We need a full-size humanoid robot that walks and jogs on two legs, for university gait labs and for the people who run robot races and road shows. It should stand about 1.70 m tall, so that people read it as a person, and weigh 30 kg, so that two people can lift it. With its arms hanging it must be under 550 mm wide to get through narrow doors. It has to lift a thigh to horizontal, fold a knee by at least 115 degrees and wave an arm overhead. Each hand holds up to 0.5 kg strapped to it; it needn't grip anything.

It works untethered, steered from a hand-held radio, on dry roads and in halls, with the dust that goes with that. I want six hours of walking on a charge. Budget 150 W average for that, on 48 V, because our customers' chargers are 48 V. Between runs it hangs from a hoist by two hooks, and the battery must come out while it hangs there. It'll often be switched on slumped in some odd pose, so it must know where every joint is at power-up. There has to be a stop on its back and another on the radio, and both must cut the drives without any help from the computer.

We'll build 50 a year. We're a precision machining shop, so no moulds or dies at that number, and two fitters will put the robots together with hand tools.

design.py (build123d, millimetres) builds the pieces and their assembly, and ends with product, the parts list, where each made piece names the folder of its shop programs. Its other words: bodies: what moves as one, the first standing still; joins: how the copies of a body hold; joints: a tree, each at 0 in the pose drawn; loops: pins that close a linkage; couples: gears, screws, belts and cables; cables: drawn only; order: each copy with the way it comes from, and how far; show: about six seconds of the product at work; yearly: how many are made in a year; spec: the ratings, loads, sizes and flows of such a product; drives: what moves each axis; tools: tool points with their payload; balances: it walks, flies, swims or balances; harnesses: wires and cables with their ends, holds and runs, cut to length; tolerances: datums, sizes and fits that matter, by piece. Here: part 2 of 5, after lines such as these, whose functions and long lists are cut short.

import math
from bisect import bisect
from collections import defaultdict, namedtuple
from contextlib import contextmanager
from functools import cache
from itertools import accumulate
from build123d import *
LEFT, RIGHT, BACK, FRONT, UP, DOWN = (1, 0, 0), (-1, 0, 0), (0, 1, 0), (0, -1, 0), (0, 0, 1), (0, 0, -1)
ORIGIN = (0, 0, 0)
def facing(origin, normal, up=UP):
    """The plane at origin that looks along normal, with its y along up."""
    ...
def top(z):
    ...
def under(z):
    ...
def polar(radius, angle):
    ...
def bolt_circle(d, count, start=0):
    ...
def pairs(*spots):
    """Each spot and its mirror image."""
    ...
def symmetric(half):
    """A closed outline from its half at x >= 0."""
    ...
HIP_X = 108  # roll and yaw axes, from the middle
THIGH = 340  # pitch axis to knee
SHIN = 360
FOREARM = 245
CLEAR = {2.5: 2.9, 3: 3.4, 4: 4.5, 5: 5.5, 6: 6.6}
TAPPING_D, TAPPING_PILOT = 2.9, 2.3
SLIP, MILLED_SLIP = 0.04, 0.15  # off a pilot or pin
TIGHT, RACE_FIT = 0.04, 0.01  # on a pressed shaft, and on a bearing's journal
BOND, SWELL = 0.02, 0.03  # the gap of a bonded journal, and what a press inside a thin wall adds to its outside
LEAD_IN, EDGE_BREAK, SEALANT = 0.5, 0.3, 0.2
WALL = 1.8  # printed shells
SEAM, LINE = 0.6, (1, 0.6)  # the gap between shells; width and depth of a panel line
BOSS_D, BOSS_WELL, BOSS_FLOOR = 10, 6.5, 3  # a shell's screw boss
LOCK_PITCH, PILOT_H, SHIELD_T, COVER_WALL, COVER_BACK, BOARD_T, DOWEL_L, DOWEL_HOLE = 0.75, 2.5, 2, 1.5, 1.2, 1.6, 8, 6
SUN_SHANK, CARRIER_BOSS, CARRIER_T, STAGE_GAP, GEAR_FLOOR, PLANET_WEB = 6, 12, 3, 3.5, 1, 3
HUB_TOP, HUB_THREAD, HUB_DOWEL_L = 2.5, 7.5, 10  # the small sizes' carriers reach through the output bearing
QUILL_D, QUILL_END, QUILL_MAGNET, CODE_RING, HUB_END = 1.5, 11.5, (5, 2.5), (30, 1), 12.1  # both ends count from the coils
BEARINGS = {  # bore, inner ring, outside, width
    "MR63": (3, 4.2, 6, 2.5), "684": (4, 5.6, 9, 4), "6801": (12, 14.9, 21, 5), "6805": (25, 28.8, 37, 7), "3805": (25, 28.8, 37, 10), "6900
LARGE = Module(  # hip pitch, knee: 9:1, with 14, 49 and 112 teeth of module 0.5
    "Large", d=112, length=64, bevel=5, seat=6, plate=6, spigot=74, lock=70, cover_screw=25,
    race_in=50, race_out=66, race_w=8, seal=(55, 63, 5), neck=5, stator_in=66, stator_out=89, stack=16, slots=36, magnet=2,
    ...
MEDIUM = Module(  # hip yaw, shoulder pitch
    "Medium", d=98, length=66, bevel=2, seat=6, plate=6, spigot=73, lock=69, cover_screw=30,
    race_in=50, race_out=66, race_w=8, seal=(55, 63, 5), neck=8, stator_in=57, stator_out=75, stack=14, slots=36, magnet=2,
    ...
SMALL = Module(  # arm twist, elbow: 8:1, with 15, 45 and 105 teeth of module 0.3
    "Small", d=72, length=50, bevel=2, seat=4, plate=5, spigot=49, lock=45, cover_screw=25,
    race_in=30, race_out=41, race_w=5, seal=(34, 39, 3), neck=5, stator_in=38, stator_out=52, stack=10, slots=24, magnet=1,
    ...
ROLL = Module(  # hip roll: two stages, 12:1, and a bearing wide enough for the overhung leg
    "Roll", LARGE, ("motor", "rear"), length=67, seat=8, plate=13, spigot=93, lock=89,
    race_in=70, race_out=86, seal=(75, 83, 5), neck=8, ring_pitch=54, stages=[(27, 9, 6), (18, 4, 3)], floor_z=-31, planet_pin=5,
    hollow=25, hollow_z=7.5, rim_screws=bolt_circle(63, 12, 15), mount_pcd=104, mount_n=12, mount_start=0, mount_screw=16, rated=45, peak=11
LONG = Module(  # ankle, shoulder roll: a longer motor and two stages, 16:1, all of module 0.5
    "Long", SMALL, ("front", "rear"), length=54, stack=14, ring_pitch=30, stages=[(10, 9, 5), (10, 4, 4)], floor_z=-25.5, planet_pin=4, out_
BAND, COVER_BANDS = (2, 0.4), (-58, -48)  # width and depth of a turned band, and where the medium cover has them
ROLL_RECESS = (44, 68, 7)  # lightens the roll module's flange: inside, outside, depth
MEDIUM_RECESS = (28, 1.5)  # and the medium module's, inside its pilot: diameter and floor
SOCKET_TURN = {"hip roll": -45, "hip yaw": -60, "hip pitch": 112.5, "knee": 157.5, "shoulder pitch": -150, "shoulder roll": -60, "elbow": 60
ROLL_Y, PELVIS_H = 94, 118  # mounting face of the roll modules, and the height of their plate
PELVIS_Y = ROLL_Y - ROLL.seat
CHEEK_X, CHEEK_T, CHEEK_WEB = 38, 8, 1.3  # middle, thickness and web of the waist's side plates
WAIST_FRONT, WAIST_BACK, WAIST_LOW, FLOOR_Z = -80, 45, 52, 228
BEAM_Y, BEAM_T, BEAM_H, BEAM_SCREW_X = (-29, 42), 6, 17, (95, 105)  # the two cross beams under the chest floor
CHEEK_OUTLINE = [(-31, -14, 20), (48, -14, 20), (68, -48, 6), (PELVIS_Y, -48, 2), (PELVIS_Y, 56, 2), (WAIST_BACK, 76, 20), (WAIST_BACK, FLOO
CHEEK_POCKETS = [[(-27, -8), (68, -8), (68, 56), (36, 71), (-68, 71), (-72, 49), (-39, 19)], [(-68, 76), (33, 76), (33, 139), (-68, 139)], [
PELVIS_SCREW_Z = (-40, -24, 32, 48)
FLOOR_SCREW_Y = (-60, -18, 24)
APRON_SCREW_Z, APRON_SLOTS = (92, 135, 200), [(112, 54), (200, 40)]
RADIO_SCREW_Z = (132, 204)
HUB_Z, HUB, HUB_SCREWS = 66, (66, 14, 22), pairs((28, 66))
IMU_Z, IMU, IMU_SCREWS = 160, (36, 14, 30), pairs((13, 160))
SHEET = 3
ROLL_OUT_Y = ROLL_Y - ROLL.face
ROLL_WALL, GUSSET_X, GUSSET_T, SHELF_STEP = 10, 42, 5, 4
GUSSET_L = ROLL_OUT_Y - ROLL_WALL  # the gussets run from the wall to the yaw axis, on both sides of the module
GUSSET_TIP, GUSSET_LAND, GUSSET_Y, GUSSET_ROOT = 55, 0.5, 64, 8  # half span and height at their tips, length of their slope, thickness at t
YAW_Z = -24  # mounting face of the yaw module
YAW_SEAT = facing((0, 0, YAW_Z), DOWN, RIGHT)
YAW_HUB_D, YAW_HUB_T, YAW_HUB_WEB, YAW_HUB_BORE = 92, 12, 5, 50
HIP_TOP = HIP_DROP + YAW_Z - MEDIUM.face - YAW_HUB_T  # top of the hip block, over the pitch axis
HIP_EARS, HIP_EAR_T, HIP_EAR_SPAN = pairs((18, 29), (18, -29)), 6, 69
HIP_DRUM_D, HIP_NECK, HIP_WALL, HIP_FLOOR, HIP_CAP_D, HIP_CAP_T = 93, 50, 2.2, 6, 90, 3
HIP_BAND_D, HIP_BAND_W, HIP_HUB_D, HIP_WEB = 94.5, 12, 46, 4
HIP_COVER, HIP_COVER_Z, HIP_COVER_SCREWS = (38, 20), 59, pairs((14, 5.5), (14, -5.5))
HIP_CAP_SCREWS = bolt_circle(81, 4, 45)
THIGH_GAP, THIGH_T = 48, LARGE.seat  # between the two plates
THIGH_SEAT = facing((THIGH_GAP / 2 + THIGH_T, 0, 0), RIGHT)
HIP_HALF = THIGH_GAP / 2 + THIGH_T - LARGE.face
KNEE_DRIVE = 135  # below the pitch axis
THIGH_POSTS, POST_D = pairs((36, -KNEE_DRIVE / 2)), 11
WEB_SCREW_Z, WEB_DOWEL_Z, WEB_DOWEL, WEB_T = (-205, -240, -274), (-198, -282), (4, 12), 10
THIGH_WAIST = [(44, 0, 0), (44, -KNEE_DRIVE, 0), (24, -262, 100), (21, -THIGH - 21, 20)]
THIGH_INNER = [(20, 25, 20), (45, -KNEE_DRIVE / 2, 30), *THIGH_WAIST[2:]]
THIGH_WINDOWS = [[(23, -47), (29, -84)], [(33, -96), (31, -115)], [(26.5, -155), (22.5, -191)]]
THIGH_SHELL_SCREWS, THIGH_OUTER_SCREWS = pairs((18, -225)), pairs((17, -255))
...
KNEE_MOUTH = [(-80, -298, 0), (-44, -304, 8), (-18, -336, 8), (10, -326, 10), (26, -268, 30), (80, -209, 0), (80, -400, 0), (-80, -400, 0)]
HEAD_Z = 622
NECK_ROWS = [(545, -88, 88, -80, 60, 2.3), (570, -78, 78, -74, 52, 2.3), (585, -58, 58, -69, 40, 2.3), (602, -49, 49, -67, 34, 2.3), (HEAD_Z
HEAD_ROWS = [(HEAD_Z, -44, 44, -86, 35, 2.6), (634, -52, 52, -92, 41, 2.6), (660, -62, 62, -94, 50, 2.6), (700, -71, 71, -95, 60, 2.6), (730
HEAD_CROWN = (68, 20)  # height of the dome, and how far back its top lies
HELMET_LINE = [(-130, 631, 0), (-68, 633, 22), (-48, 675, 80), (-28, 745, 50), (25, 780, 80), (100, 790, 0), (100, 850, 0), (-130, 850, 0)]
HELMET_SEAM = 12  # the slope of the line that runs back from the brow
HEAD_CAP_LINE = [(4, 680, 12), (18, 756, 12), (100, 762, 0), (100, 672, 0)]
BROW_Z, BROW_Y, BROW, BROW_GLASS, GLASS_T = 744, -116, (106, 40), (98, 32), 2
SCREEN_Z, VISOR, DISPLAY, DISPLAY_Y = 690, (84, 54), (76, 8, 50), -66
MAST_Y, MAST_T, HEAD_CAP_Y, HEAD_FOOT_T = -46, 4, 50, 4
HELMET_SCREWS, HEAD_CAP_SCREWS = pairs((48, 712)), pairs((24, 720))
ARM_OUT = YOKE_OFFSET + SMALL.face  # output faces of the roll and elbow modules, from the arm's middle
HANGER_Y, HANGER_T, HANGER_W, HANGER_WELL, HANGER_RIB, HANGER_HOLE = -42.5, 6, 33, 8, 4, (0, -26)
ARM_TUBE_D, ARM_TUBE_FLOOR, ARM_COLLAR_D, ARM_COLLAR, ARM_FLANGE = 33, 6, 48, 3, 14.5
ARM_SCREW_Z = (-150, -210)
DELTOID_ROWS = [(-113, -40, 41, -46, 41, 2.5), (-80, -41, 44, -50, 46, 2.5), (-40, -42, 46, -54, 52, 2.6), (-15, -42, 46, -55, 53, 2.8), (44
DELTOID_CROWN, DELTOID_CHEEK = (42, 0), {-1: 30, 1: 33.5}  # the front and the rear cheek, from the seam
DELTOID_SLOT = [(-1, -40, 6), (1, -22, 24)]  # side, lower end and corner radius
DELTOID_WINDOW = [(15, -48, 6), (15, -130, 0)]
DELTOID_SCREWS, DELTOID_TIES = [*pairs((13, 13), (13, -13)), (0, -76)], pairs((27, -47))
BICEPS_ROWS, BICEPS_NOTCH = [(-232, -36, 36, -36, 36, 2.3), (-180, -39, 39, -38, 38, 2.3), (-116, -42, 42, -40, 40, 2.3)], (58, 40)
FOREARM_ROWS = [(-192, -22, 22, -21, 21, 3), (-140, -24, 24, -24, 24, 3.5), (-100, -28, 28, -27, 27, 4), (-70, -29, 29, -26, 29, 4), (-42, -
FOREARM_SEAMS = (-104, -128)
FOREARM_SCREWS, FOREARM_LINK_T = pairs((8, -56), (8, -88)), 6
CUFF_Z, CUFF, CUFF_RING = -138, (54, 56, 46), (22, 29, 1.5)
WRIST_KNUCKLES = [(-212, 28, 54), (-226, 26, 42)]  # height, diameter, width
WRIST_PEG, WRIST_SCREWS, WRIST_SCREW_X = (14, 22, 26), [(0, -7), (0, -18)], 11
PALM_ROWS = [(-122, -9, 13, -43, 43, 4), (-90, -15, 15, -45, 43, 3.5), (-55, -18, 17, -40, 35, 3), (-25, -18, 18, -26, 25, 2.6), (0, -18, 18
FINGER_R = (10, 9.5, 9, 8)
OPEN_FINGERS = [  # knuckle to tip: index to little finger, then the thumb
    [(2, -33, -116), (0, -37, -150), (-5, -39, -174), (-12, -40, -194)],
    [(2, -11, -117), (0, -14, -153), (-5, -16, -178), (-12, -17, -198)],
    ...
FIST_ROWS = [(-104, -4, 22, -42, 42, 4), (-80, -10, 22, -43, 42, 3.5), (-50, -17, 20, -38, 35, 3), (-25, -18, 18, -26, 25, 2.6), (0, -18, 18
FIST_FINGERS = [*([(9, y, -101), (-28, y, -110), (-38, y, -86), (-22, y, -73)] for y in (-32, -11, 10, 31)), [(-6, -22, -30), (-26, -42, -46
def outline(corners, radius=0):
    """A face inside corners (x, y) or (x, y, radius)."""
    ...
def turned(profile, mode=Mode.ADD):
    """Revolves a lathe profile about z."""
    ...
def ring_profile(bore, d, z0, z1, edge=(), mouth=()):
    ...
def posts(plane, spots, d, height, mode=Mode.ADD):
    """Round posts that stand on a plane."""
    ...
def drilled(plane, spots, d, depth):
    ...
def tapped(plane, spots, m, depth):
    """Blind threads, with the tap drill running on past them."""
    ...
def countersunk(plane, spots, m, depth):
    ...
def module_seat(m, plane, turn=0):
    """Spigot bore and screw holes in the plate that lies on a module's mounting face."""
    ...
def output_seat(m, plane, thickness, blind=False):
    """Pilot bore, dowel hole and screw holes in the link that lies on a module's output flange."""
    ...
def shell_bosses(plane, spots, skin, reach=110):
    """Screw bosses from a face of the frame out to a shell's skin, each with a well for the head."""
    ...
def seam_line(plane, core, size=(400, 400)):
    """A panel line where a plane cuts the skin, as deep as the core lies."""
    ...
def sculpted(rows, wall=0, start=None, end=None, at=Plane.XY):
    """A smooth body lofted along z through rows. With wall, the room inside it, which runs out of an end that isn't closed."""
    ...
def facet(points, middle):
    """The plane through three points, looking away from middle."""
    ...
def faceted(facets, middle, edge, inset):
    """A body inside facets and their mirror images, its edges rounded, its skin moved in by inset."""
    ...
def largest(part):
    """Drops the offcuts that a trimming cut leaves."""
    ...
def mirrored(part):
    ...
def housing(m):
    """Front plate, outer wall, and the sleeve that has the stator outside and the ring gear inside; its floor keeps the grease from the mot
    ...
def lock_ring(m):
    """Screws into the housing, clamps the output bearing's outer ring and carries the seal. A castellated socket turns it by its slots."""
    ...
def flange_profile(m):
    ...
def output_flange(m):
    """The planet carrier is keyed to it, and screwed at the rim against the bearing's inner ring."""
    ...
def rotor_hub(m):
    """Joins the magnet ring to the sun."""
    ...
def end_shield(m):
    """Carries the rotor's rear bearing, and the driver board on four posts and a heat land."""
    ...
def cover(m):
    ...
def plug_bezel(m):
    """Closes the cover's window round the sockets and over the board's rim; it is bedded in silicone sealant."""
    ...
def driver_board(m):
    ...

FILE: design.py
def hub_threads(m):
    """Size, places and depth of the threads in a carrier's hub."""
    return [] if m.rim_screws else [(4, [(0, 0)], 5.5), (m.out_m, m.out_spots, HUB_THREAD)]


def planet_carrier(m):
    """Bought: the plate with its keys for the output flange or, on the small sizes, its tapped hub; the planets; and a quill that brings the output's angle back through the sun."""
    _, _, seat, width = BEARINGS[m.sun_bearing]
    plate, (sun, teeth, count) = -m.race_w - CARRIER_T, m.stages[0]
    cage, corner, two = m.gear_z - teeth - 0.5, m.planet_pin / 2 + 2, len(m.stages) > 1
    with BuildPart() as part:
        posts(top(plate), [(0, 0)], m.race_in + 3, CARRIER_T)
        with BuildSketch(top(cage)):
            add(outline(bolt_circle((m.ring_pitch + sun) / 2 + 2 * corner / math.cos(math.pi / count), count, 30), corner))
        extrude(amount=-2)
        for stage, (d, gear_w, _) in enumerate(m.stages):
            z, planet = m.gear_z - stage * (teeth + STAGE_GAP), (m.ring_pitch - d) / 2
            posts(top(z - gear_w - 0.5 + stage), m.planet_spots(stage), m.planet_pin, gear_w + 2)
            posts(top(z - gear_w), m.planet_spots(stage), planet - 0.2, gear_w)
            if planet > 20:  # large planets have a web between hub and rim
                with BuildSketch(top(z), top(z - (gear_w + PLANET_WEB) / 2)), Locations(*m.planet_spots(stage)):
                    Circle(planet / 2 - 2.5)
                    Circle(m.planet_pin / 2 + 3, mode=Mode.SUBTRACT)
                extrude(amount=(PLANET_WEB - gear_w) / 2, mode=Mode.SUBTRACT)
        if two:
            posts(top(cage), [(0, 0)], sun - 0.2, teeth + 0.5)
        drilled(top(m.gear_z), [(0, 0)], max(sun - 9, seat + 0.2) if two else sun + 4, teeth + 2.5)
        if m.rim_screws:
            posts(top(-m.race_w), [(0, 0)], CARRIER_BOSS, 7)
            posts(top(-m.race_w), m.key_spots, m.planet_pin - (SLIP if m is ROLL else SLIP / 2), 4.5)
            countersunk(under(plate), m.rim_screws, 3, CARRIER_T)
        else:
            journal, nose = (m.race_in + RACE_FIT) / 2, (m.race_in - SLIP) / 2
            turned([(0, -m.race_w), (journal, -m.race_w), (journal, -0.1), (nose, -0.1), (nose, HUB_TOP, LEAD_IN), (0, HUB_TOP)])
            for d, spots, depth in (*hub_threads(m), (m.dowel, m.dowel_spots, 4.5)):
                drilled(top(HUB_TOP), spots, d, depth)
        drilled(under(plate), [(0, 0)], seat, width)
        drilled(under(plate), [(0, 0)], seat - 1.2, width + 0.5)
        posts(top(m.coil_z - QUILL_END), [(0, 0)], QUILL_D, plate + width + 0.5 - m.coil_z + QUILL_END)
    return part.part


def sun_gear(m):
    """Bought, hollow: pilot journal, teeth, a collar that runs close in the gear room's floor, and a serrated shank."""
    bore, shoulder, _, width = BEARINGS[m.sun_bearing]
    tip, end, hollow = -m.race_w - CARRIER_T, m.gear_z - m.gear_w, QUILL_D + 0.3
    journal, shank = (bore - BOND) / 2, (SUN_SHANK + TIGHT) / 2
    with BuildPart() as part:
        turned([(hollow / 2, tip + width), (journal, tip + width, 0.3), (journal, tip), (shoulder / 2, tip), (shoulder / 2, end - 0.5), (3.75, end - 0.5),
                (3.75, m.coil_z - 1), (shank, m.coil_z - 1), (shank, m.coil_z - 8, 0.3), (hollow / 2, m.coil_z - 8)])
        turned(ring_profile(hollow, m.sun - 0.2, end - 0.5, end + m.stages[-1][1]))
        turned(ring_profile(hollow, m.throat - 0.3, m.floor_z - GEAR_FLOOR, m.floor_z))
    return part.part


def block(width, depth, height):
    """Bought: a pad."""
    with BuildPart() as part:
        Box(width, depth, height, align=(Align.CENTER, Align.CENTER, Align.MIN))
    return part.part


def make_large_housing():
    return housing(LARGE)


def make_large_lock_ring():
    return lock_ring(LARGE)


def make_large_output_flange():
    return output_flange(LARGE)


def make_large_rotor_hub():
    return rotor_hub(LARGE)


def make_large_end_shield():
    return end_shield(LARGE)


def make_large_cover():
    return cover(LARGE)


def make_large_plug_bezel():
    return plug_bezel(LARGE)


def make_large_driver_board():
    return driver_board(LARGE)


def make_medium_housing():
    return housing(MEDIUM)


def make_medium_lock_ring():
    return lock_ring(MEDIUM)


def make_medium_output_flange():
    d, floor = MEDIUM_RECESS
    with BuildPart() as part:
        add(output_flange(MEDIUM))
        posts(top(floor), [(0, 0)], d, MEDIUM.face + PILOT_H, Mode.SUBTRACT)
    return part.part


def make_medium_rotor_hub():
    return rotor_hub(MEDIUM)


def make_medium_end_shield():
    return end_shield(MEDIUM)


def make_medium_cover():
    """Has two bands round it, and a blind boss for a cable saddle."""
    with BuildPart() as part:
        add(cover(MEDIUM))
        for z in COVER_BANDS:
            turned(ring_profile(MEDIUM.d - 2 * BAND[1], MEDIUM.d, z, z + BAND[0]), Mode.SUBTRACT)
        posts(top(-MEDIUM.length), [(0, 0)], 7, 9)
        tapped(under(-MEDIUM.length), [(0, 0)], 3, 5.5)
    return part.part


def make_medium_plug_bezel():
    return plug_bezel(MEDIUM)


def make_medium_driver_board():
    return driver_board(MEDIUM)


def make_small_housing():
    return housing(SMALL)


def make_small_lock_ring():
    return lock_ring(SMALL)


def make_small_output_flange():
    """Caps the carrier's hub and keeps the bearing on it. The link's six screws and the dowel pass through into the hub; the middle screw only closes the module."""
    m = SMALL
    with BuildPart() as part:
        turned(flange_profile(m))
        countersunk(top(m.face + PILOT_H), [(0, 0)], 4, m.face + PILOT_H)
        drilled(top(m.face), m.out_spots, CLEAR[LONG.out_m], m.face)
        drilled(top(m.face), m.dowel_spots, m.dowel + 0.1, m.face)
    return part.part


def make_small_rotor_hub():
    return rotor_hub(SMALL)


def make_small_end_shield():
    return end_shield(SMALL)


def make_small_cover():
    return cover(SMALL)


def make_small_plug_bezel():
    return plug_bezel(SMALL)


def make_small_driver_board():
    return driver_board(SMALL)


def make_roll_housing():
    return housing(ROLL)


def make_roll_lock_ring():
    return lock_ring(ROLL)


def make_roll_output_flange():
    inside, outside, depth = ROLL_RECESS
    with BuildPart() as part:
        add(output_flange(ROLL))
        turned(ring_profile(inside, outside, ROLL.face - depth, ROLL.face), Mode.SUBTRACT)
    return part.part


def make_long_housing():
    return housing(LONG)


# ================================================================ shells
@cache
def chest_hull(inset):
    return faceted(CHEST_FACETS, CHEST_MIDDLE, CHEST_EDGE, inset)


@cache
def chest_body(inset):
    """The chest with its sunken flank and collar panels."""
    body = chest_hull(inset)
    for place, points, depth in CHEST_PANELS:
        face = facet(CHEST_FACETS[place], CHEST_MIDDLE)
        corners = [face.to_local_coords(face.intersect(Axis((x, 0, z), BACK))) for x, z in points]
        with BuildPart(mode=Mode.PRIVATE) as panel:
            for height, grow in ((1, 2), (-depth, -2 * depth)):
                with BuildSketch(face.offset(height - inset)):
                    add(outline([(p.X, p.Y) for p in corners]))
                    offset(amount=grow + inset / 4, kind=Kind.INTERSECTION)
            loft(ruled=True)
            if abs(face.z_dir.X) > 1e-6:
                mirror(about=Plane.YZ)
        body -= panel.part
    return body


def pad_prism(grow):
    """The room that the left shoulder pad takes out of the chest."""
    with BuildPart(mode=Mode.PRIVATE) as part:
        with BuildSketch(Plane.YZ.offset(PAD_X - grow)):
            add(outline(PAD_OUTLINE))
            if grow:
                offset(amount=grow)
        extrude(amount=40)
    return part.part


@cache
def chest_wall():
    with BuildPart(mode=Mode.PRIVATE) as part:
        add(chest_body(0))
        add(chest_body(WALL), mode=Mode.SUBTRACT)
        add([pad_prism(SEAM), pad_prism(SEAM).mirror(Plane.YZ)], mode=Mode.SUBTRACT)
        with BuildSketch(top(FLOOR_Z - 1)):  # waist and leg cables
            add(outline(symmetric([(50, WAIST_FRONT - 8), (112, -45), (112, 62)]), 6))
        extrude(amount=-20, mode=Mode.SUBTRACT)
        with BuildSketch(top(DECK_Z)):  # neck
            with Locations((0, NECK_Y)):
                RectangleRounded(60, 70, 6)
        extrude(amount=30, mode=Mode.SUBTRACT)
    return part.part


def make_chest_front_shell():
    with BuildPart() as part:
        add(chest_wall())
        split(bisect_by=facing((0, CHEST_SEAM_Y - SEAM, 0), FRONT))
        with BuildSketch(Plane.XZ):
            add(outline(symmetric(CHEST_HEM)))
        extrude(amount=150, mode=Mode.SUBTRACT)
        largest(part)
        with BuildSketch(Plane.XZ):
            add([Face(Wire.make_polygon(line, close=False).offset_2d(LINE[0] / 2)) for line in CHEST_LINES])
            mirror(about=Plane.YZ)
        add(extrude(amount=150, dir=FRONT, mode=Mode.PRIVATE) - chest_hull(LINE[1]), mode=Mode.SUBTRACT)
        window = facing((0, CHEST_CAMERA[1] - CAMERA[1] - 1, CHEST_CAMERA[2]), FRONT)
        with BuildSketch(window):  # hood over the camera's slot
            RectangleRounded(84, 24, 6)
        extrude(amount=10.5)
        with BuildSketch(window):
            RectangleRounded(76, 16, 4)
        extrude(amount=12, both=True, mode=Mode.SUBTRACT)
        with BuildSketch(window):
            SlotOverall(CAMERA[0] + 1, CAMERA[2] + 1)
        extrude(amount=-10, mode=Mode.SUBTRACT)
        with BuildSketch(facing((0, LOOP_GUARD_Y, 0), FRONT)):  # gussets keep the shoulder cables' loops out of the wedge beside the outer bosses
            with Locations(*pairs((SIDE_X + 15, sum(FRONT_SHELL_Z) / 2))):
                Rectangle(30, FRONT_SHELL_Z[1] - FRONT_SHELL_Z[0] + BOSS_D + 2)
        add(extrude(amount=30, mode=Mode.PRIVATE) & chest_body(WALL / 2))
        shell_bosses(facing((0, BRACE_Y - SHEET, 0), FRONT), BRACE_SHELL_SCREWS + on_sides(FRONT_SHELL_Z), chest_body(WALL / 2))
        shell_bosses(facing((0, FRAME_FRONT - SHEET, 0), FRONT), BULKHEAD_SHELL_SCREWS, chest_body(WALL / 2))
    return part.part


def make_chest_back_shell():
    with BuildPart() as part:
        add(chest_wall())
        split(bisect_by=facing((0, CHEST_SEAM_Y, 0), BACK))
        largest(part)
        shell_bosses(facing((0, FRAME_BACK, 0), BACK), on_sides(BACK_SHELL_Z), chest_body(WALL / 2))
        with BuildSketch(Plane.YZ):  # vents in both sides
            with Locations(VENT_AT), GridLocations(VENT_PITCH, VENT_PITCH, *VENT_COUNT):
                Circle(VENT_D / 2)
        extrude(amount=160, both=True, mode=Mode.SUBTRACT)
        posts(top(DECK_Z), EYES, 14, 30, Mode.SUBTRACT)
        add(door_prism(SEAM), mode=Mode.SUBTRACT)
    return part.part


def door_prism(grow):
    """The room that the battery door takes out of the back."""
    half, reach, low, high = DOOR_HALF + grow, DOOR_EAR[0] + grow, DOOR_EAR[1] - grow, DOOR_EAR[2] + grow
    face = outline(symmetric([(half, 0, 0), (half, low, 8 - grow), (reach, low), (reach, high), (half, high, 8 - grow), (half, DOOR_TOP + grow)]), 8 + grow)
    return Solid.extrude(facing((0, FRAME_BACK, 0), BACK) * face, (0, 60, 0))


def make_battery_door():
    """Opens on the battery with its whole bar, its plug and the fuses while the robot hangs by its eyes; it carries no wire"""
    with BuildPart() as part:
        add(chest_wall())
        add(door_prism(0), mode=Mode.INTERSECT)
        largest(part)
        shell_bosses(facing((0, FRAME_BACK + SHEET, 0), BACK), DOOR_SCREWS, chest_body(WALL / 2))
        shell_bosses(facing((0, FRAME_BACK, 0), BACK), DOOR_SILL_SCREWS, chest_body(WALL / 2))
        with BuildSketch(PANEL_FACE):
            RectangleRounded(PANEL_PLATE[0] + 2 * SEAM, PANEL_PLATE[1] + 2 * SEAM, 8 + SEAM)
        extrude(amount=2 * WALL, both=True, mode=Mode.SUBTRACT)
    return part.part


@cache
def make_left_shoulder_pad():
    with BuildPart() as part:
        add(chest_hull(-PAD_PROUD))
        add(chest_hull(0.5), mode=Mode.SUBTRACT)
        add(pad_prism(0), mode=Mode.INTERSECT)
        posts(SHOULDER_SEAT, [(0, 0)], PAD_MOUTH, 60, Mode.SUBTRACT)
        shell_bosses(Plane.YZ.offset(FRAME_HALF), PAD_SCREWS, chest_hull(-1))
    return part.part


def make_right_shoulder_pad():
    return mirrored(make_left_shoulder_pad())


def make_neck_cover():
    with BuildPart() as part:
        add(sculpted(NECK_ROWS))
        add(sculpted(NECK_ROWS, WALL).split(top(HEAD_Z - WALL), Keep.BOTTOM), mode=Mode.SUBTRACT)
        add(chest_hull(-SEAM), mode=Mode.SUBTRACT)
        largest(part)
        neck = Plane((0, NECK_Y, HEAD_Z))
        drilled(neck, [(0, 0)], NECK_BORE, WALL)
        drilled(neck, NECK_SCREWS, CLEAR[3], WALL)
    return part.part


@cache
def head_body(wall):
    body = sculpted(HEAD_ROWS, wall, end=HEAD_CROWN)
    return body.split(top(HEAD_Z + wall)) if wall else body


def head_zone(line, grow=0):
    """What lies inside a line on the head's side."""
    face = outline(line)
    return Solid.extrude(Plane.YZ.offset(-100) * (Face(face.outer_wire().offset_2d(grow)) if grow else face), (200, 0, 0))


def make_helmet():
    with BuildPart() as part:
        add(head_body(0))
        add(head_body(WALL), mode=Mode.SUBTRACT)
        add(head_zone(HELMET_LINE), mode=Mode.INTERSECT)
        seam_line(Plane((0, BROW_Y, BROW_Z)).rotated((HELMET_SEAM, 0, 0)), head_body(LINE[1]))
        mast = facing((0, MAST_Y - MAST_T, 0), FRONT)
        add([Solid.make_cylinder(4, 60, Plane(mast.location * Pos(*spot))) & head_body(WALL / 2) for spot in HELMET_SCREWS])
        posts(mast, HELMET_SCREWS, TAPPING_PILOT, 11, Mode.SUBTRACT)
        with BuildSketch(mast):
            with Locations((0, BROW_Z)):
                SlotOverall(BROW[0] + 0.2, BROW[1] + 0.2)
            with Locations((0, SCREEN_Z)):
                RectangleRounded(VISOR[0] + 0.2, VISOR[1] + 0.2, 5.1)
        extrude(amount=60, mode=Mode.SUBTRACT)
    return part.part


def make_visor():
    """The tinted window before the display."""
    with BuildPart() as part:
        with BuildSketch(facing((0, MAST_Y, SCREEN_Z), FRONT)):
            RectangleRounded(*VISOR, 5)
        extrude(amount=60)
        add(head_body(0), mode=Mode.INTERSECT)
        add(head_body(WALL), mode=Mode.SUBTRACT)
    return part.part


def make_brow():
    front = facing((0, BROW_Y, BROW_Z), FRONT)
    with BuildPart() as part:
        with BuildSketch(front):
            SlotOverall(*BROW)
        extrude(amount=-58)
        fillet(part.edges().group_by(Axis.Y)[0], 2.5)
        add(head_body(WALL + 1), mode=Mode.SUBTRACT)
        with BuildSketch(front):
            SlotOverall(BROW_GLASS[0] + 0.4, BROW_GLASS[1] + 0.4)
        extrude(amount=-GLASS_T, mode=Mode.SUBTRACT)
        with BuildSketch(front):
            SlotOverall(CAMERA[0] + 3, CAMERA[2] + 3)
        extrude(amount=-58, mode=Mode.SUBTRACT)
    return part.part


def make_brow_window():
    with BuildPart() as part:
        with BuildSketch():
            SlotOverall(*BROW_GLASS)
        extrude(amount=GLASS_T)
    return part.part


def make_chin_shell():
    with BuildPart() as part:
        add(head_body(0))
        add(head_body(WALL), mode=Mode.SUBTRACT)
        add([head_zone(HELMET_LINE, SEAM), head_zone(HEAD_CAP_LINE, SEAM)], mode=Mode.SUBTRACT)
        neck = Plane((0, NECK_Y, HEAD_Z + WALL))
        drilled(neck, [(0, 0)], NECK_BORE, WALL)
        drilled(neck, NECK_SCREWS, CLEAR[3], WALL)
    return part.part


def make_head_cap():
    with BuildPart() as part:
        add(head_zone(HEAD_CAP_LINE))
        add(head_body(0), mode=Mode.INTERSECT)
        add(head_body(WALL), mode=Mode.SUBTRACT)
        shell_bosses(facing((0, HEAD_CAP_Y, 0), BACK), HEAD_CAP_SCREWS, head_body(WALL / 2))
    return part.part


@cache
def thigh_hull(inset):
    return faceted(THIGH_FACETS, THIGH_MIDDLE, THIGH_EDGE, inset)


def thigh_bosses(side, way, lift=0):
    """The face of the outer (1) or inner (-1) thigh plate, and the screws of one shell on it."""
    spots = THIGH_SHELL_SCREWS + (THIGH_INNER_SCREWS if side < 0 else THIGH_OUTER_SCREWS)
    return facing((side * (THIGH_SEAT.origin.X + lift), 0, 0), (side, 0, 0)), [spot for spot in spots if spot[0] * side * way > 0]


@cache
def thigh_shell(way):
    """The front (-1) or rear (1) half of the left thigh's shell."""
    with BuildPart() as part:
        if way < 0:  # a raised rim round the hip's mouth
            with BuildSketch(Plane.XZ):
                add(outline(symmetric(HIP_MOUTH)))
                offset(amount=HIP_RIM[0])
            extrude(amount=90, both=True)
            add(thigh_hull(-HIP_RIM[1]), mode=Mode.INTERSECT)
        add(thigh_hull(0))
        add(thigh_hull(WALL), mode=Mode.SUBTRACT)
        if way < 0:
            width, thickness, low = HIP_RIB
            add((thigh_hull(WALL / 2) & Solid.make_box(width, 200, 200, Plane((-width / 2, -100, low)))) - thigh_hull(thickness))
        split(bisect_by=facing((0, THIGH_SEAM_Y + way * SEAM / 2, 0), (0, way, 0)))
        with BuildSketch(Plane.XZ):  # the hip block swings in this mouth
            add(outline(symmetric(HIP_MOUTH if way < 0 else HIP_MOUTH_REAR)))
        extrude(amount=90, both=True, mode=Mode.SUBTRACT)
        with BuildSketch(Plane.YZ):
            add(outline(KNEE_MOUTH))
        extrude(amount=70, both=True, mode=Mode.SUBTRACT)
        posts(Plane.YZ.offset(THIGH_GAP / 2 - 1), [(0, 0), (0, -KNEE_DRIVE)], LARGE.d + 2, 60, Mode.SUBTRACT)
        for side, middle, size in THIGH_PORTS:  # cable ports, open to the seam
            with BuildSketch(Plane.YZ):
                with Locations(middle):
                    RectangleRounded(*size, 8)
            extrude(amount=side * 70, mode=Mode.SUBTRACT)
        if way > 0:
            split(bisect_by=top(THIGH_REAR_END))
            drilled(Plane.YZ.offset(-THIGH_GAP / 2), [CRANK_NOTCH], CRANK_NOTCH_D, 40)  # room for the upper ankle crank at full bend
            with BuildSketch(Plane.XZ), Locations(CHORD_NOTCH):  # and for the shin's rear chord
                RectangleRounded(*CHORD_NOTCH_SIZE, 5)
            extrude(amount=90, both=True, mode=Mode.SUBTRACT)
        largest(part)
        for side in (1, -1):
            shell_bosses(*thigh_bosses(side, way), thigh_hull(WALL / 2))
        add(part.part, rotation=(PRINT_LEAN, 0, 0), mode=Mode.REPLACE)
    return part.part


def make_left_thigh_front_shell():
    return thigh_shell(-1)


def make_left_thigh_rear_shell():
    return thigh_shell(1)


def make_right_thigh_front_shell():
    return mirrored(thigh_shell(-1))


def make_right_thigh_rear_shell():
    return mirrored(thigh_shell(1))


def make_toe_cap():
    deck = FOOT_Z + FOOT_T
    shape = dict(end=(16, 0), at=facing((0, 0, deck - 1), FRONT))
    with BuildPart() as part:
        add(sculpted(TOE_ROWS, **shape))
        add(sculpted(TOE_ROWS, WALL, **shape).split(shape["at"].offset(TOE_ROWS[0][0] + WALL)), mode=Mode.SUBTRACT)
        split(bisect_by=top(deck))
        add([Solid.make_cylinder(4, 40, Plane((x, y, deck))) & sculpted(TOE_ROWS, WALL / 2, **shape) for x, y in TOE_SCREWS])
        posts(top(deck), TOE_SCREWS, TAPPING_PILOT, 12, Mode.SUBTRACT)
        with Locations((0, -TOE_ROWS[0][0], deck)):  # notch for the foot plate's keel
            Box(KEEL_T + 1, 4 * WALL, 2 * KEEL_H + 1, mode=Mode.SUBTRACT)
    return part.part


@cache
def deltoid_body(wall):
    return sculpted(DELTOID_ROWS, wall, end=DELTOID_CROWN)


@cache
def shoulder_cover(way):
    """The front (-1) or rear (1) half of the left shoulder's cover; the yoke swings in the slot between their cheeks."""
    seam = facing(ORIGIN, (0, way, 0))
    with BuildPart() as part:
        add(deltoid_body(0))
        add(deltoid_body(WALL), mode=Mode.SUBTRACT)
        split(bisect_by=seam.offset(SEAM / 2))
        for side, low, corner in DELTOID_SLOT:
            with BuildSketch(Plane.YZ):
                add(outline(symmetric([(DELTOID_CHEEK[way], 70, 0), (DELTOID_CHEEK[way], low, corner)])))
            extrude(amount=side * 60, mode=Mode.SUBTRACT)
        if way < 0:
            seam_line(Plane.YZ, deltoid_body(LINE[1]))
            add([Solid.make_cylinder(4, 60, Plane(seam.location * Pos(*spot))) & deltoid_body(WALL / 2) for spot in DELTOID_TIES])
            posts(seam, DELTOID_TIES, TAPPING_PILOT, 12, Mode.SUBTRACT)
            shell_bosses(seam.offset(-HANGER_Y), DELTOID_SCREWS, deltoid_body(WALL / 2))
        else:
            shell_bosses(seam, DELTOID_TIES, deltoid_body(WALL / 2))
            with BuildSketch(seam):  # window for the twist module's plugs
                add(outline(symmetric(DELTOID_WINDOW)))
            extrude(amount=70, mode=Mode.SUBTRACT)
    return part.part


def make_left_shoulder_front_cover():
    return shoulder_cover(-1)


def make_left_shoulder_rear_cover():
    return shoulder_cover(1)


def make_right_shoulder_front_cover():
    return mirrored(shoulder_cover(-1))


def make_right_shoulder_rear_cover():
    return mirrored(shoulder_cover(1))


def make_upper_arm_cover():
    """One of two like halves; it covers +y."""
    with BuildPart() as part:
        add(sculpted(BICEPS_ROWS))
        chamfer(part.edges().group_by(Axis.Z)[-1], WALL / 2)
        add(sculpted(BICEPS_ROWS, WALL), mode=Mode.SUBTRACT)
        split(bisect_by=facing((0, SEAM / 2, 0), BACK))
        with BuildSketch(Plane.YZ):  # the bent forearm and the elbow's cable lie in these notches
            with Locations((0, BICEPS_ROWS[0][0])):
                RectangleRounded(*BICEPS_NOTCH, 14)
        extrude(amount=60, both=True, mode=Mode.SUBTRACT)
        shell_bosses(facing((0, ARM_COLLAR_D / 2, 0), BACK), [(0, z) for z in ARM_SCREW_Z], sculpted(BICEPS_ROWS, WALL / 2))
    return part.part

def make_forearm():
    """Hollow forearm with its cuff and the knuckle of the fixed wrist."""
    with BuildPart() as part:
        add(sculpted(FOREARM_ROWS))
        for z in FOREARM_SEAMS:
            seam_line(top(z), sculpted(FOREARM_ROWS, LINE[1]))
        with BuildSketch(top(CUFF_Z)):
            RectangleRounded(*CUFF[:2], 12)
        cuff = extrude(amount=-CUFF[2], mode=Mode.PRIVATE)
        add(cuff.chamfer(3, None, cuff.edges().filter_by(Plane.XY)))
        with BuildSketch(facing((0, -CUFF[1] / 2, CUFF_Z - CUFF[2] / 2), FRONT)):  # ring and hub on the cuff's front
            Circle(CUFF_RING[1] / 2)
            Circle(CUFF_RING[0] / 2, mode=Mode.SUBTRACT)
            Circle(5)
        extrude(amount=CUFF_RING[2])
        with BuildSketch(top(-FOREARM)):
            RectangleRounded(32, 38, 10)
        extrude(amount=FOREARM + FOREARM_ROWS[0][0] + 2)
        for plane, (z, d, width) in zip((Plane.XZ, Plane.YZ), WRIST_KNUCKLES):
            posts(plane.offset(-width / 2), [(0, z)], d, width)
            posts(plane.offset(-width / 2 - 2), [(0, z)], d / 2, width + 4)
        with BuildSketch(top(-FOREARM)):
            RectangleRounded(*WRIST_PEG[:2], 3)
        extrude(amount=-WRIST_PEG[2])
        chamfer(part.edges().group_by(Axis.Z)[0], 1)
        add(sculpted(FOREARM_ROWS, WALL).split(top(FOREARM_ROWS[0][0] + 4)).split(top(FOREARM_ROWS[-1][0] - WALL), Keep.BOTTOM), mode=Mode.SUBTRACT)
        with BuildSketch(top(CUFF_Z - 4)):
            RectangleRounded(CUFF[0] - 2 * WALL, CUFF[1] - 2 * WALL, 12 - WALL)
        extrude(amount=8 - CUFF[2], mode=Mode.SUBTRACT)
        with BuildSketch(top(5 - FOREARM)):
            RectangleRounded(26, 32, 7)
        extrude(amount=FOREARM + FOREARM_ROWS[0][0], mode=Mode.SUBTRACT)
        drilled(top(FOREARM_ROWS[-1][0]), [(0, 6)], 16, 4)  # lets the powder out
        for side in (1, -1):  # a pad for the elbow link on either side
            pad = facing((side * ARM_OUT, 0, 0), (side, 0, 0))
            with BuildSketch(pad):
                add(outline(symmetric([(14, -44), (14, -98)]), 3))
            extrude(amount=-4)
            add(sculpted(FOREARM_ROWS, WALL / 2).split(pad.offset(-2.5)).split(top(FOREARM_ROWS[-1][0] - 1), Keep.BOTTOM))
            posts(pad.offset(-12), FOREARM_SCREWS, 8, 12)
            with BuildSketch(pad):
                Rectangle(70, 220)
            extrude(amount=5, mode=Mode.SUBTRACT)
            drilled(pad, FOREARM_SCREWS, TAPPING_PILOT, 12)
        drilled(facing((WRIST_PEG[0] / 2, 0, -FOREARM), LEFT), WRIST_SCREWS, TAPPING_PILOT, WRIST_PEG[0])
    return part.part


def passive_hand(rows, fingers):
    """A passive hand: hollow lofted palm, and three tapered bones with knuckles for each finger."""
    with BuildPart() as part:
        add(sculpted(rows))
        for finger in fingers:
            joints = [Vector(p) for p in finger]
            for a, b, r0, r1 in zip(joints, joints[1:], FINGER_R, FINGER_R[1:]):
                add(Solid.make_cone(r0 - 0.8, r1 - 0.8, (b - a).length, Plane(a, z_dir=b - a)))
            for joint, radius in zip(joints, FINGER_R):
                with Locations(joint):
                    Sphere(radius, rotation=(90, 0, 0))
        add(sculpted(rows, WALL).split(top(rows[0][0] + 18)).split(top(-WRIST_PEG[2] - 3), Keep.BOTTOM), mode=Mode.SUBTRACT)
        with BuildSketch():
            RectangleRounded(WRIST_PEG[0] + 0.4, WRIST_PEG[1] + 0.4, 3)
        extrude(amount=-WRIST_PEG[2] - 5, mode=Mode.SUBTRACT)
        back = Plane.YZ.offset(WRIST_SCREW_X)
        drilled(back, WRIST_SCREWS, CLEAR[3], WRIST_SCREW_X)
        posts(back, WRIST_SCREWS, BOSS_WELL, 15, Mode.SUBTRACT)
    return part.part


def make_left_hand():
    return passive_hand(FIST_ROWS, FIST_FINGERS)


def make_right_hand():
    return mirrored(passive_hand(PALM_ROWS, OPEN_FINGERS))


# ================================================================ pelvis and waist
def make_pelvis_plate():
    with BuildPart() as part:
        back = facing((0, ROLL_Y, 0), BACK)
        with BuildSketch(back):
            SlotCenterToCenter(2 * HIP_X, PELVIS_H)
            RectangleRounded(50, 84, 14, mode=Mode.SUBTRACT)
        extrude(amount=-ROLL.seat)
        for side in (1, -1):
            module_seat(ROLL, facing((side * HIP_X, ROLL_Y, 0), FRONT), side * SOCKET_TURN["hip roll"])
        drilled(back, pairs(*((CHEEK_X, z) for z in PELVIS_SCREW_Z)), CLEAR[5], ROLL.seat)
    return part.part


def make_waist_cheek():
    with BuildPart() as part:
        with BuildSketch(Plane.YZ):
            add(outline(CHEEK_OUTLINE))
            with Locations(*((y, FLOOR_Z) for y in BEAM_Y)):  # the floor beams lie in these notches
                Rectangle(BEAM_T + 0.6, 2 * BEAM_H, mode=Mode.SUBTRACT)
        extrude(amount=CHEEK_T / 2, both=True)
        for side in (1, -1):
            with BuildSketch(Plane.YZ.offset(side * CHEEK_WEB / 2)):
                add([outline(pocket, 9) for pocket in CHEEK_POCKETS])
            extrude(amount=side * CHEEK_T, mode=Mode.SUBTRACT)
        tapped(facing((0, PELVIS_Y, 0), BACK), [(0, z) for z in PELVIS_SCREW_Z], 5, 13.5)
        tapped(top(FLOOR_Z), [(0, y) for y in FLOOR_SCREW_Y], 5, 11.5)
        tapped(facing((0, WAIST_FRONT, 0), FRONT), [(0, z) for z in APRON_SCREW_Z], 3, 8)
        tapped(facing((0, WAIST_BACK, 0), BACK), [(0, z) for z in RADIO_SCREW_Z], 3, 8)
    return part.part


def make_waist_apron():
    face = facing((0, WAIST_FRONT - SHEET, 0), FRONT)
    with BuildPart() as part:
        with BuildSketch(face):
            add(outline(symmetric([(CHEEK_X + 6, WAIST_LOW), (CHEEK_X + 6, FLOOR_Z - 1)]), 4))
            with Locations((0, HUB_Z)):
                RectangleRounded(44, 14, 3, mode=Mode.SUBTRACT)
            for z, length in APRON_SLOTS:
                with Locations((0, z)), GridLocations(16, 0, 4, 1):
                    SlotOverall(length, 9, rotation=90, mode=Mode.SUBTRACT)
        extrude(amount=-SHEET)
        drilled(face, pairs(*((CHEEK_X, z) for z in APRON_SCREW_Z)) + HUB_SCREWS + IMU_SCREWS, CLEAR[3], SHEET)
    return part.part


# ================================================================ hip
def make_roll_bracket():
    """Hangs on the roll module's output and carries the yaw module."""
    wall = facing((0, ROLL_OUT_Y, 0), FRONT)
    flank = [(GUSSET_TIP, 0), (GUSSET_X, GUSSET_L), (GUSSET_X, ROLL_OUT_Y)]
    tangent = polar(MEDIUM.d / 2, -math.degrees(math.acos(MEDIUM.d / 2 / GUSSET_TIP)))
    with BuildPart() as part:
        with BuildSketch(top(YAW_Z)):
            Circle(MEDIUM.d / 2)
            add(outline(symmetric([tangent, *flank])))
        extrude(amount=-MEDIUM.seat)
        with BuildSketch(top(YAW_Z)):
            add(outline(symmetric(flank)))
            Circle(MEDIUM.d / 2 + 1, mode=Mode.SUBTRACT)
        extrude(amount=-YAW_Z)
        with BuildSketch(top(0)):  # between the gussets the shelf stays thicker behind the module
            add(outline(symmetric([(GUSSET_TIP - GUSSET_T, 0, 0), (GUSSET_X - GUSSET_ROOT, GUSSET_L, 9)])))
        extrude(amount=YAW_Z + SHELF_STEP, mode=Mode.SUBTRACT)
        with BuildSketch(Plane.YZ):
            add(outline([(0, YAW_Z + GUSSET_LAND), (GUSSET_Y, 0), (0, 0)]))
        extrude(amount=GUSSET_TIP, both=True, mode=Mode.SUBTRACT)
        with BuildSketch(wall):
            add(outline(symmetric([(GUSSET_X, 0, 0), (GUSSET_X, 10, 10), (18, 29, 20)])))
        extrude(amount=ROLL_WALL)
        module_seat(MEDIUM, YAW_SEAT)
        output_seat(ROLL, wall, ROLL_WALL)
    return part.part


YAW_HUB_PROFILE = [(MEDIUM.pilot / 2, 0, LEAD_IN), (YAW_HUB_D / 2, 0, 1), (YAW_HUB_D / 2, YAW_HUB_T, 2), (YAW_HUB_BORE / 2, YAW_HUB_T, LEAD_IN), (YAW_HUB_BORE / 2, YAW_HUB_WEB), (MEDIUM.pilot / 2, YAW_HUB_WEB)]


def make_yaw_hub():
    with BuildPart() as part:
        turned(YAW_HUB_PROFILE)
        output_seat(MEDIUM, top(0), YAW_HUB_WEB)
        drilled(top(YAW_HUB_T), HIP_EARS, 5, YAW_HUB_T)
        drilled(top(YAW_HUB_T), [polar(35.5, angle + half) for angle in (-37.5, -12.5, 12.5, 37.5, 77.5, 102.5) for half in (0, 180)], 13, YAW_HUB_T)
    return part.part


def make_hip_block():
    """The hollow drum on which the thigh swings; z runs inward from the pitch module's output."""
    width, crown = 2 * HIP_HALF, facing((0, HIP_TOP, HIP_HALF), BACK)
    with BuildPart() as part:
        for d, half in ((HIP_DRUM_D, HIP_HALF), (HIP_BAND_D, HIP_BAND_W / 2)):
            with BuildSketch(top(HIP_HALF)) as side:
                Circle(d / 2)
                Rectangle(HIP_NECK, HIP_TOP, align=(Align.CENTER, Align.MIN))
                fillet(side.vertices().filter_by_position(Axis.Y, 20, 50), 12)
            extrude(amount=half, both=True)
        with BuildSketch(crown):
            Rectangle(HIP_NECK, HIP_EAR_SPAN)
        extrude(amount=-HIP_EAR_T)
        with BuildSketch(crown):
            Circle((YAW_HUB_BORE - SLIP) / 2)
            Rectangle(HIP_NECK - 4, HIP_EAR_SPAN, mode=Mode.INTERSECT)
        extrude(amount=2)
        with BuildSketch(top(width)) as room:
            Circle(HIP_DRUM_D / 2 - HIP_WALL)
            with Locations(*HIP_CAP_SCREWS):
                Circle(4.5, mode=Mode.SUBTRACT)
            fillet([v for v in room.vertices() if abs(v.Y) > 1 and math.hypot(v.X, v.Y) > HIP_DRUM_D / 2 - HIP_WALL - 0.01], 6.5)
            with Locations((0, (HIP_DRUM_D / 2 + HIP_TOP - HIP_EAR_T) / 2)):
                RectangleRounded(HIP_NECK - 7, 25, 6.5)
        extrude(amount=HIP_WEB - width, mode=Mode.SUBTRACT)
        posts(top(0), [(0, 0)], HIP_HUB_D, HIP_FLOOR)
        for side in (1, -1):  # the front one takes the cover, whichever hip it is
            drilled(facing((side * HIP_NECK / 2, HIP_COVER_Z, HIP_HALF), (side, 0, 0), BACK), HIP_COVER_SCREWS, 3, 4)
        drilled(top(width), [(0, 0)], HIP_CAP_D, HIP_CAP_T)
        tapped(top(width - HIP_CAP_T), HIP_CAP_SCREWS, 3, 7)
        output_seat(LARGE, top(0), HIP_FLOOR)
        drilled(crown, HIP_EARS, CLEAR[5], HIP_EAR_T)
    return part.part


def make_hip_neck_cover():
    """Takes the knocks on the front of the hip block's hollow neck."""
    with BuildPart() as part:
        with BuildSketch():
            RectangleRounded(*HIP_COVER, 4)
        extrude(amount=SHEET)
        drilled(top(SHEET), HIP_COVER_SCREWS, CLEAR[3], SHEET)
    return part.part


HIP_JOURNAL = (BEARINGS["6805"][0] + RACE_FIT) / 2
HIP_AXLE_PROFILE = [(9, 0), ((HIP_CAP_D - SLIP) / 2, 0, LEAD_IN), ((HIP_CAP_D - SLIP) / 2, HIP_CAP_T), (14, HIP_CAP_T), (14, HIP_CAP_T + 1.5),
                    (HIP_JOURNAL, HIP_CAP_T + 1.5), (HIP_JOURNAL, HIP_CAP_T + 8.5, LEAD_IN), (9, HIP_CAP_T + 8.5)]


def make_hip_axle():
    """Closes the hip block and carries the inner thigh plate's bearing."""
    with BuildPart() as part:
        turned(HIP_AXLE_PROFILE)
        countersunk(top(HIP_CAP_T), HIP_CAP_SCREWS, 3, HIP_CAP_T)
        drilled(top(HIP_CAP_T), bolt_circle(56, 6), 20, HIP_CAP_T)
    return part.part


# ================================================================ thigh and knee
THIGH_TIES, WEB_DOWELS = THIGH_POSTS + [(0, z) for z in WEB_SCREW_Z], [(0, z) for z in WEB_DOWEL_Z]


def make_thigh_outer_plate():
    with BuildPart() as part:
        with BuildSketch() as side:
            add(outline(symmetric(THIGH_WAIST)))
            with Locations((0, 0), (0, -KNEE_DRIVE)):
                Circle(LARGE.d / 2 - 2)
            fillet([v for v in side.vertices() if -200 < v.Y < -10 and abs(v.X) < 50], 12)
            with Locations((0, -KNEE_DRIVE / 2)):
                RectangleRounded(*CABLE_WINDOW, 5, mode=Mode.SUBTRACT)
            with Locations(*ENCODER_WAYS):
                Circle(7, mode=Mode.SUBTRACT)
        extrude(amount=THIGH_T)
        for joint, drop in (("hip pitch", 0), ("knee", KNEE_DRIVE)):
            module_seat(LARGE, Plane((0, -drop, 0)), SOCKET_TURN[joint])
        drilled(top(THIGH_T), [(0, -THIGH)], KNEE_SHAFT_D, THIGH_T)
        countersunk(under(0), THIGH_TIES, 4, THIGH_T)
        drilled(top(THIGH_T), WEB_DOWELS, WEB_DOWEL[0] + 0.1, THIGH_T)
        drilled(top(THIGH_T), [*THIGH_SHELL_SCREWS, *THIGH_OUTER_SCREWS, OUTER_PLATE_TIE], 3, THIGH_T)
    return part.part


def make_thigh_inner_plate():
    with BuildPart() as part:
        with BuildSketch():
            add(outline(symmetric(THIGH_INNER)))
            add([outline(symmetric(window), 7) for window in THIGH_WINDOWS], mode=Mode.SUBTRACT)
            with Locations(*pairs(CRANK_NOTCH)):  # on both edges, so that one plate serves either leg
                Circle(CRANK_RELIEF_D / 2, mode=Mode.SUBTRACT)
        extrude(amount=THIGH_T)
        for number, spot in (("6805", (0, 0)), ("6903", (0, -KNEE_DRIVE))):  # the far bearings of the hip and of the rope drum
            _, _, seat, width = BEARINGS[number]
            posts(top(0), [spot], seat + 7, width + 1.5)
            drilled(under(0), [spot], seat, width)
            drilled(under(0), [spot], seat - 4, width + 1.5)
        knee = Plane((0, -THIGH, THIGH_T))
        drilled(knee, [(0, 0)], KNEE_SHAFT_D, THIGH_T)
        countersunk(knee, ENCODER_SCREWS, 3, THIGH_T)
        countersunk(top(THIGH_T), THIGH_TIES, 4, THIGH_T)
        drilled(top(THIGH_T), WEB_DOWELS, WEB_DOWEL[0] + 0.1, THIGH_T)
        drilled(top(THIGH_T), [*THIGH_SHELL_SCREWS, *THIGH_INNER_SCREWS, INNER_PLATE_TIE], 3, THIGH_T)
    return part.part


def make_thigh_web():
    """Joins the two plates between the ropes. Its nose carries the pads that the shin meets just past either end of its travel."""
    half, head, foot, nose = THIGH_GAP / 2, WEB_DOWEL_Z[0] + 5, WEB_DOWEL_Z[1] - 5, KNEE_STOP_R - KNEE_PAD[1] / 2 - THIGH
    with BuildPart() as part:
        with BuildSketch(Plane.XZ):
            add(outline([(half, head), (half, foot), (PULLEY_X - 1, foot, 2.5), (PULLEY_X - 1, nose), (KNEE_PLATE_X - 3, nose), (-half, foot - 3), (-half, head)], 1))
            with Locations(*((0, (a + b) / 2) for a, b in zip(WEB_SCREW_Z, WEB_SCREW_Z[1:]))):
                RectangleRounded(THIGH_GAP - 10, 25, 7, mode=Mode.SUBTRACT)
        extrude(amount=WEB_T / 2, both=True)
        for side in (1, -1):
            edge = facing((side * half, 0, 0), (side, 0, 0))
            tapped(edge, [(0, z) for z in WEB_SCREW_Z], 4, 11.5)
            drilled(edge, WEB_DOWELS, WEB_DOWEL[0], WEB_DOWEL[1] - 3)
    return part.part


THIGH_POST_PROFILE = ring_profile(0, POST_D, 0, THIGH_GAP, (LEAD_IN,))


def make_thigh_post():
    with BuildPart() as part:
        turned(THIGH_POST_PROFILE)
        for end in (top(THIGH_GAP), under(0)):
            tapped(end, [(0, 0)], 4, 11.5)
    return part.part


DRUM_R, DRUM_RECESS = (DRUM_D - ROPE_D) / 2, PILOT_H + 0.2
DRUM_END = [(0, DRUM_RECESS), (LARGE.pilot / 2, DRUM_RECESS), (LARGE.pilot / 2, 0), (DRUM_R, 0)]
DRUM_PROFILE = DRUM_END + [(r, DRUM_L - z) for r, z in reversed(DRUM_END)]
DRUM_FACES = [top(DRUM_L), facing(ORIGIN, DOWN, FRONT)]  # the straightening rope's, then the bending rope's; each rope leaves toward its face's y


def make_rope_drum():
    """Each rope's eye lies round a post in one end, shut in by the pilot there. The rope comes out over a horn and wraps the barrel by 373 to 633 degrees."""
    horn, pocket = LARGE.out_spots[1], LARGE.pilot / 2 - 0.2
    with BuildPart() as part:
        turned(DRUM_PROFILE)
        for face in DRUM_FACES:
            with BuildSketch(face):
                Circle(pocket)
                add(outline(symmetric([(0, 0), polar(pocket, 25), (HORN_R, 11.5), horn, polar(2 * DRUM_R, 60)])))
                with Locations(*pairs(horn)):
                    Circle(HORN_R + HORN_RUNOUT, mode=Mode.SUBTRACT)
                Circle(EYE_POST / 2, mode=Mode.SUBTRACT)
            extrude(amount=-EYE_POCKET, mode=Mode.SUBTRACT)
        drilled(top(DRUM_L), LARGE.out_spots, CLEAR[LARGE.out_m], DRUM_L)
        drilled(under(0), LARGE.dowel_spots, LARGE.dowel + 0.1, DOWEL_HOLE)
    return part.part


DRUM_AXLE_L, DRUM_JOURNAL = HIP_HALF - DRUM_L + THIGH_GAP / 2, (BEARINGS["6903"][0] + RACE_FIT) / 2
DRUM_AXLE_BORE, DRUM_AXLE_END = 12, DRUM_AXLE_L + BEARINGS["6903"][3]
DRUM_AXLE_PROFILE = [(0, -PILOT_H), ((LARGE.pilot - SLIP) / 2, -PILOT_H, LEAD_IN), ((LARGE.pilot - SLIP) / 2, 0), (DRUM_R + SPLICE_D, 0, LEAD_IN), (DRUM_R + SPLICE_D, 1.5), (DRUM_R, DRUM_CHEEK),
                     (DRUM_JOURNAL + 1.5, DRUM_CHEEK, 2), (DRUM_JOURNAL + 1.5, DRUM_AXLE_L), (DRUM_JOURNAL, DRUM_AXLE_L), (DRUM_JOURNAL, DRUM_AXLE_END, LEAD_IN), (DRUM_AXLE_BORE / 2, DRUM_AXLE_END), (DRUM_AXLE_BORE / 2, 0), (0, 0)]


def make_drum_axle():
    """Closes the drum's far end and carries it on to a bearing in the inner thigh plate."""
    with BuildPart() as part:
        turned(DRUM_AXLE_PROFILE)
        drilled(top(DRUM_CHEEK), LARGE.out_spots, CLEAR[LARGE.out_m], DRUM_CHEEK)
    return part.part


PULLEY_PROFILE = [(KNEE_HUB_D / 2, 0, LEAD_IN), (PULLEY_D / 2 + ROPE_LAND, 0), (PULLEY_D / 2 + ROPE_LAND, PULLEY_W), (KNEE_HUB_D / 2, PULLEY_W)]
PULLEY_GROOVES, GROOVE_D = [x - PULLEY_X for x in ROPE_X], PULLEY_D - ROPE_D + SPLICE_D
PULLEY_SHELF = PULLEY_GROOVES[1] - SPLICE_D / 2


def make_knee_pulley():
    """The bending rope wraps it by 183 to 313 degrees, then turns in over a horn to the post for its eye; the straightening rope runs on to the stud on the shin."""
    bed = (PULLEY_D - ROPE_D) / 2 + HORN_RUNOUT
    x, y = polar(bed - HORN_R, PULLEY_HORN)
    crest = y + HORN_R / math.tan(math.radians(PULLEY_HORN / 2))
    with BuildPart() as part:
        turned(PULLEY_PROFILE)
        with BuildSketch(Plane.XZ):  # grooves, wide enough for the splices
            with Locations(*((GROOVE_D / 2 + ROPE_LAND, z) for z in PULLEY_GROOVES)):
                SlotCenterToCenter(2 * ROPE_LAND, SPLICE_D)
        revolve(axis=Axis.Z, mode=Mode.SUBTRACT)
        with BuildSketch(top(PULLEY_W)) as recess:
            Circle(PULLEY_D / 2 - 5)
            add(outline(symmetric([(4, PULLEY_POST[1] - 8, 5), (9, y - HORN_R, 5.5), (PULLEY_D, y - HORN_R, 0), (0, PULLEY_D, 0)])), mode=Mode.SUBTRACT)
            fillet([v for v in recess.vertices() if abs(v.X) > x and v.Y > 1], 5.5)
        extrude(amount=PULLEY_WEB - PULLEY_W, mode=Mode.SUBTRACT)
        with BuildSketch(top(PULLEY_W)):  # the eye's pocket
            add(outline(symmetric([(x - HORN_R, 0), (x - HORN_R, crest, HORN_R), (*polar(bed + 2 * HORN_RUNOUT, PULLEY_HORN - 5), 3.2), polar(PULLEY_D, PULLEY_HORN - 5)])))
            with Locations(PULLEY_POST):
                Circle(EYE_POST / 2, mode=Mode.SUBTRACT)
        extrude(amount=PULLEY_SHELF - PULLEY_W, mode=Mode.SUBTRACT)
        drilled(top(PULLEY_WEB), PULLEY_SCREWS, CLEAR[5], PULLEY_WEB)
        drilled(top(PULLEY_WEB), bolt_circle(68, 6, 90)[1:], 13, PULLEY_WEB)
        tapped(top(PULLEY_W), [PULLEY_POST], 3, 6.5)
    return part.part


KNEE_SPAN = THIGH_GAP + 2 * THIGH_T
KNEE_SHAFT_PROFILE = [(9, 2), (16, 2, 1), (16, 0), (KNEE_SHAFT_D / 2 - 0.01, 0), (KNEE_SHAFT_D / 2 - 0.01, 0.3 - KNEE_SPAN, 1), (0, 0.3 - KNEE_SPAN), (0, 12 - KNEE_SPAN), (9, 12 - KNEE_SPAN)]
KNEE_SPACER_HALF = KNEE_HUB_W / 2 - BEARINGS["3805"][3]
KNEE_SPACER_PROFILE = ring_profile(KNEE_SHAFT_D + 0.2, 31.5, -KNEE_SPACER_HALF, KNEE_SPACER_HALF, (1.5,), (0.3,))
KNEE_CAP_PROFILE = [(0, 0), (16, 0), (16, KNEE_CAP_T, 1.5), (0, KNEE_CAP_T)]


def make_knee_shaft():
    with BuildPart() as part:
        turned(KNEE_SHAFT_PROFILE)
        drilled(under(-KNEE_SPAN), [(0, 0)], 5, 12)
    return part.part


def make_knee_spacer():
    """Lies between the inner rings, so that the shaft's screw clamps through solid metal."""
    with BuildPart() as part:
        turned(KNEE_SPACER_PROFILE)
    return part.part


def make_knee_shaft_cap():
    with BuildPart() as part:
        turned(KNEE_CAP_PROFILE)
        countersunk(top(KNEE_CAP_T), [(0, 0)], 5, KNEE_CAP_T)
    return part.part


# ================================================================ shin, ankle and foot
def across(x):
    return Plane.YZ.offset(x)


@cache
def make_left_shin():
    """Knee head, two chords with a closed cup for each ankle module between them, strut and ankle fork in one piece."""
    room = SMALL.d + 1.5
    _, _, seat, width = BEARINGS["3805"]
    with BuildPart() as part:
        with BuildSketch(Plane.YZ):  # strut
            add(outline(STRUT_SIDE))
        extrude(amount=SHIN_HALF, both=True)
        with BuildSketch(Plane.XZ):
            add(outline(symmetric(STRUT_FRONT)))
            with Locations((0, -SHIN)):
                RectangleRounded(2 * FORK_HALF, 2 * FORK_DEPTH, 9, mode=Mode.SUBTRACT)
                add(outline(symmetric([(FORK_HALF, -11), (FORK_HALF + 2.5, -21)])), mode=Mode.SUBTRACT)  # lead-in
        extrude(amount=60, both=True, mode=Mode.INTERSECT)
        with BuildSketch(Plane.YZ):  # spine, with the tensioner's lug
            add(outline(SHIN_SPINE))
        extrude(amount=STRUT_HALF, both=True)
        with BuildSketch(across(KNEE_PLATE_X)):  # the knee head runs on as the rear chord
            add(outline(KNEE_HEAD))
        extrude(amount=PULLEY_X - KNEE_PLATE_X)
        posts(across(-KNEE_HUB_W / 2), [(0, 0)], KNEE_HUB_D - SLIP, KNEE_HUB_W)
        for plane, depth in ((UPPER_SEAT, SHIN_HALF + PULLEY_X), (LOWER_SEAT, SHIN_HALF - KNEE_PLATE_X)):
            posts(plane.offset(SMALL.seat - depth), [(0, 0)], room + 2 * CUP_WALL, depth)
        for plane in (UPPER_SEAT, LOWER_SEAT):
            drilled(plane, [(0, 0)], room, 2 * SHIN_HALF)
            module_seat(SMALL, plane)
        for side in (1, -1):
            with BuildSketch(across(side * STRUT_WEB / 2)):
                add(outline(STRUT_POCKET, 6.5))
                with Locations(*CALF_POCKETS):
                    Circle(CALF_POCKET_D / 2)
            extrude(amount=side * SHIN_HALF, mode=Mode.SUBTRACT)
            drilled(facing((side * KNEE_HUB_W / 2, 0, 0), (side, 0, 0)), [(0, 0)], seat, width)
        drilled(across(SHIN_HALF), [(0, 0)], seat - 3, 2 * SHIN_HALF)
        drilled(across(SHIN_HALF), [(0, -SHIN)], ANKLE_PIN_D, 2 * SHIN_HALF)
        drilled(across(PULLEY_X), PULLEY_SCREWS, 5, PULLEY_X - KNEE_PLATE_X)
        drilled(top(LUG_Z + LUG_T), [(ROPE_X[0], -PULLEY_D / 2)], CLEAR[6], LUG_T)  # for the rope's stud
        tapped(across(STRUT_HALF), [SHIN_TIE], 3, 7)
    return part.part


def make_right_shin():
    return mirrored(make_left_shin())


def make_ankle_crank():
    with BuildPart() as part:
        with BuildSketch():
            add(outline(symmetric([(19, -16, 15), (6.5, CRANK + 7, 7)])))
        extrude(amount=CRANK_T)
        output_seat(LONG, top(0), CRANK_T)
        drilled(top(CRANK_T), [(0, CRANK)], 5, CRANK_T)
    return part.part


def rod_profile(drop):
    """A push rod for the module so far below the knee, with an M5 thread and a relief at each end."""
    length = SHIN - drop - 2 * ROD_END_L
    end = [(0, -ROD_THREAD), (2.5, -ROD_THREAD, 0.6), (2.5, -2), (1.9, -2), (1.9, 0), (ROD_D / 2, 0)]
    return end + [(r, length - z, *edge) for r, z, *edge in reversed(end)]


def make_long_push_rod():
    with BuildPart() as part:
        turned(rod_profile(ANKLE_DRIVES[0]))
    return part.part


def make_short_push_rod():
    with BuildPart() as part:
        turned(rod_profile(ANKLE_DRIVES[1]))
    return part.part
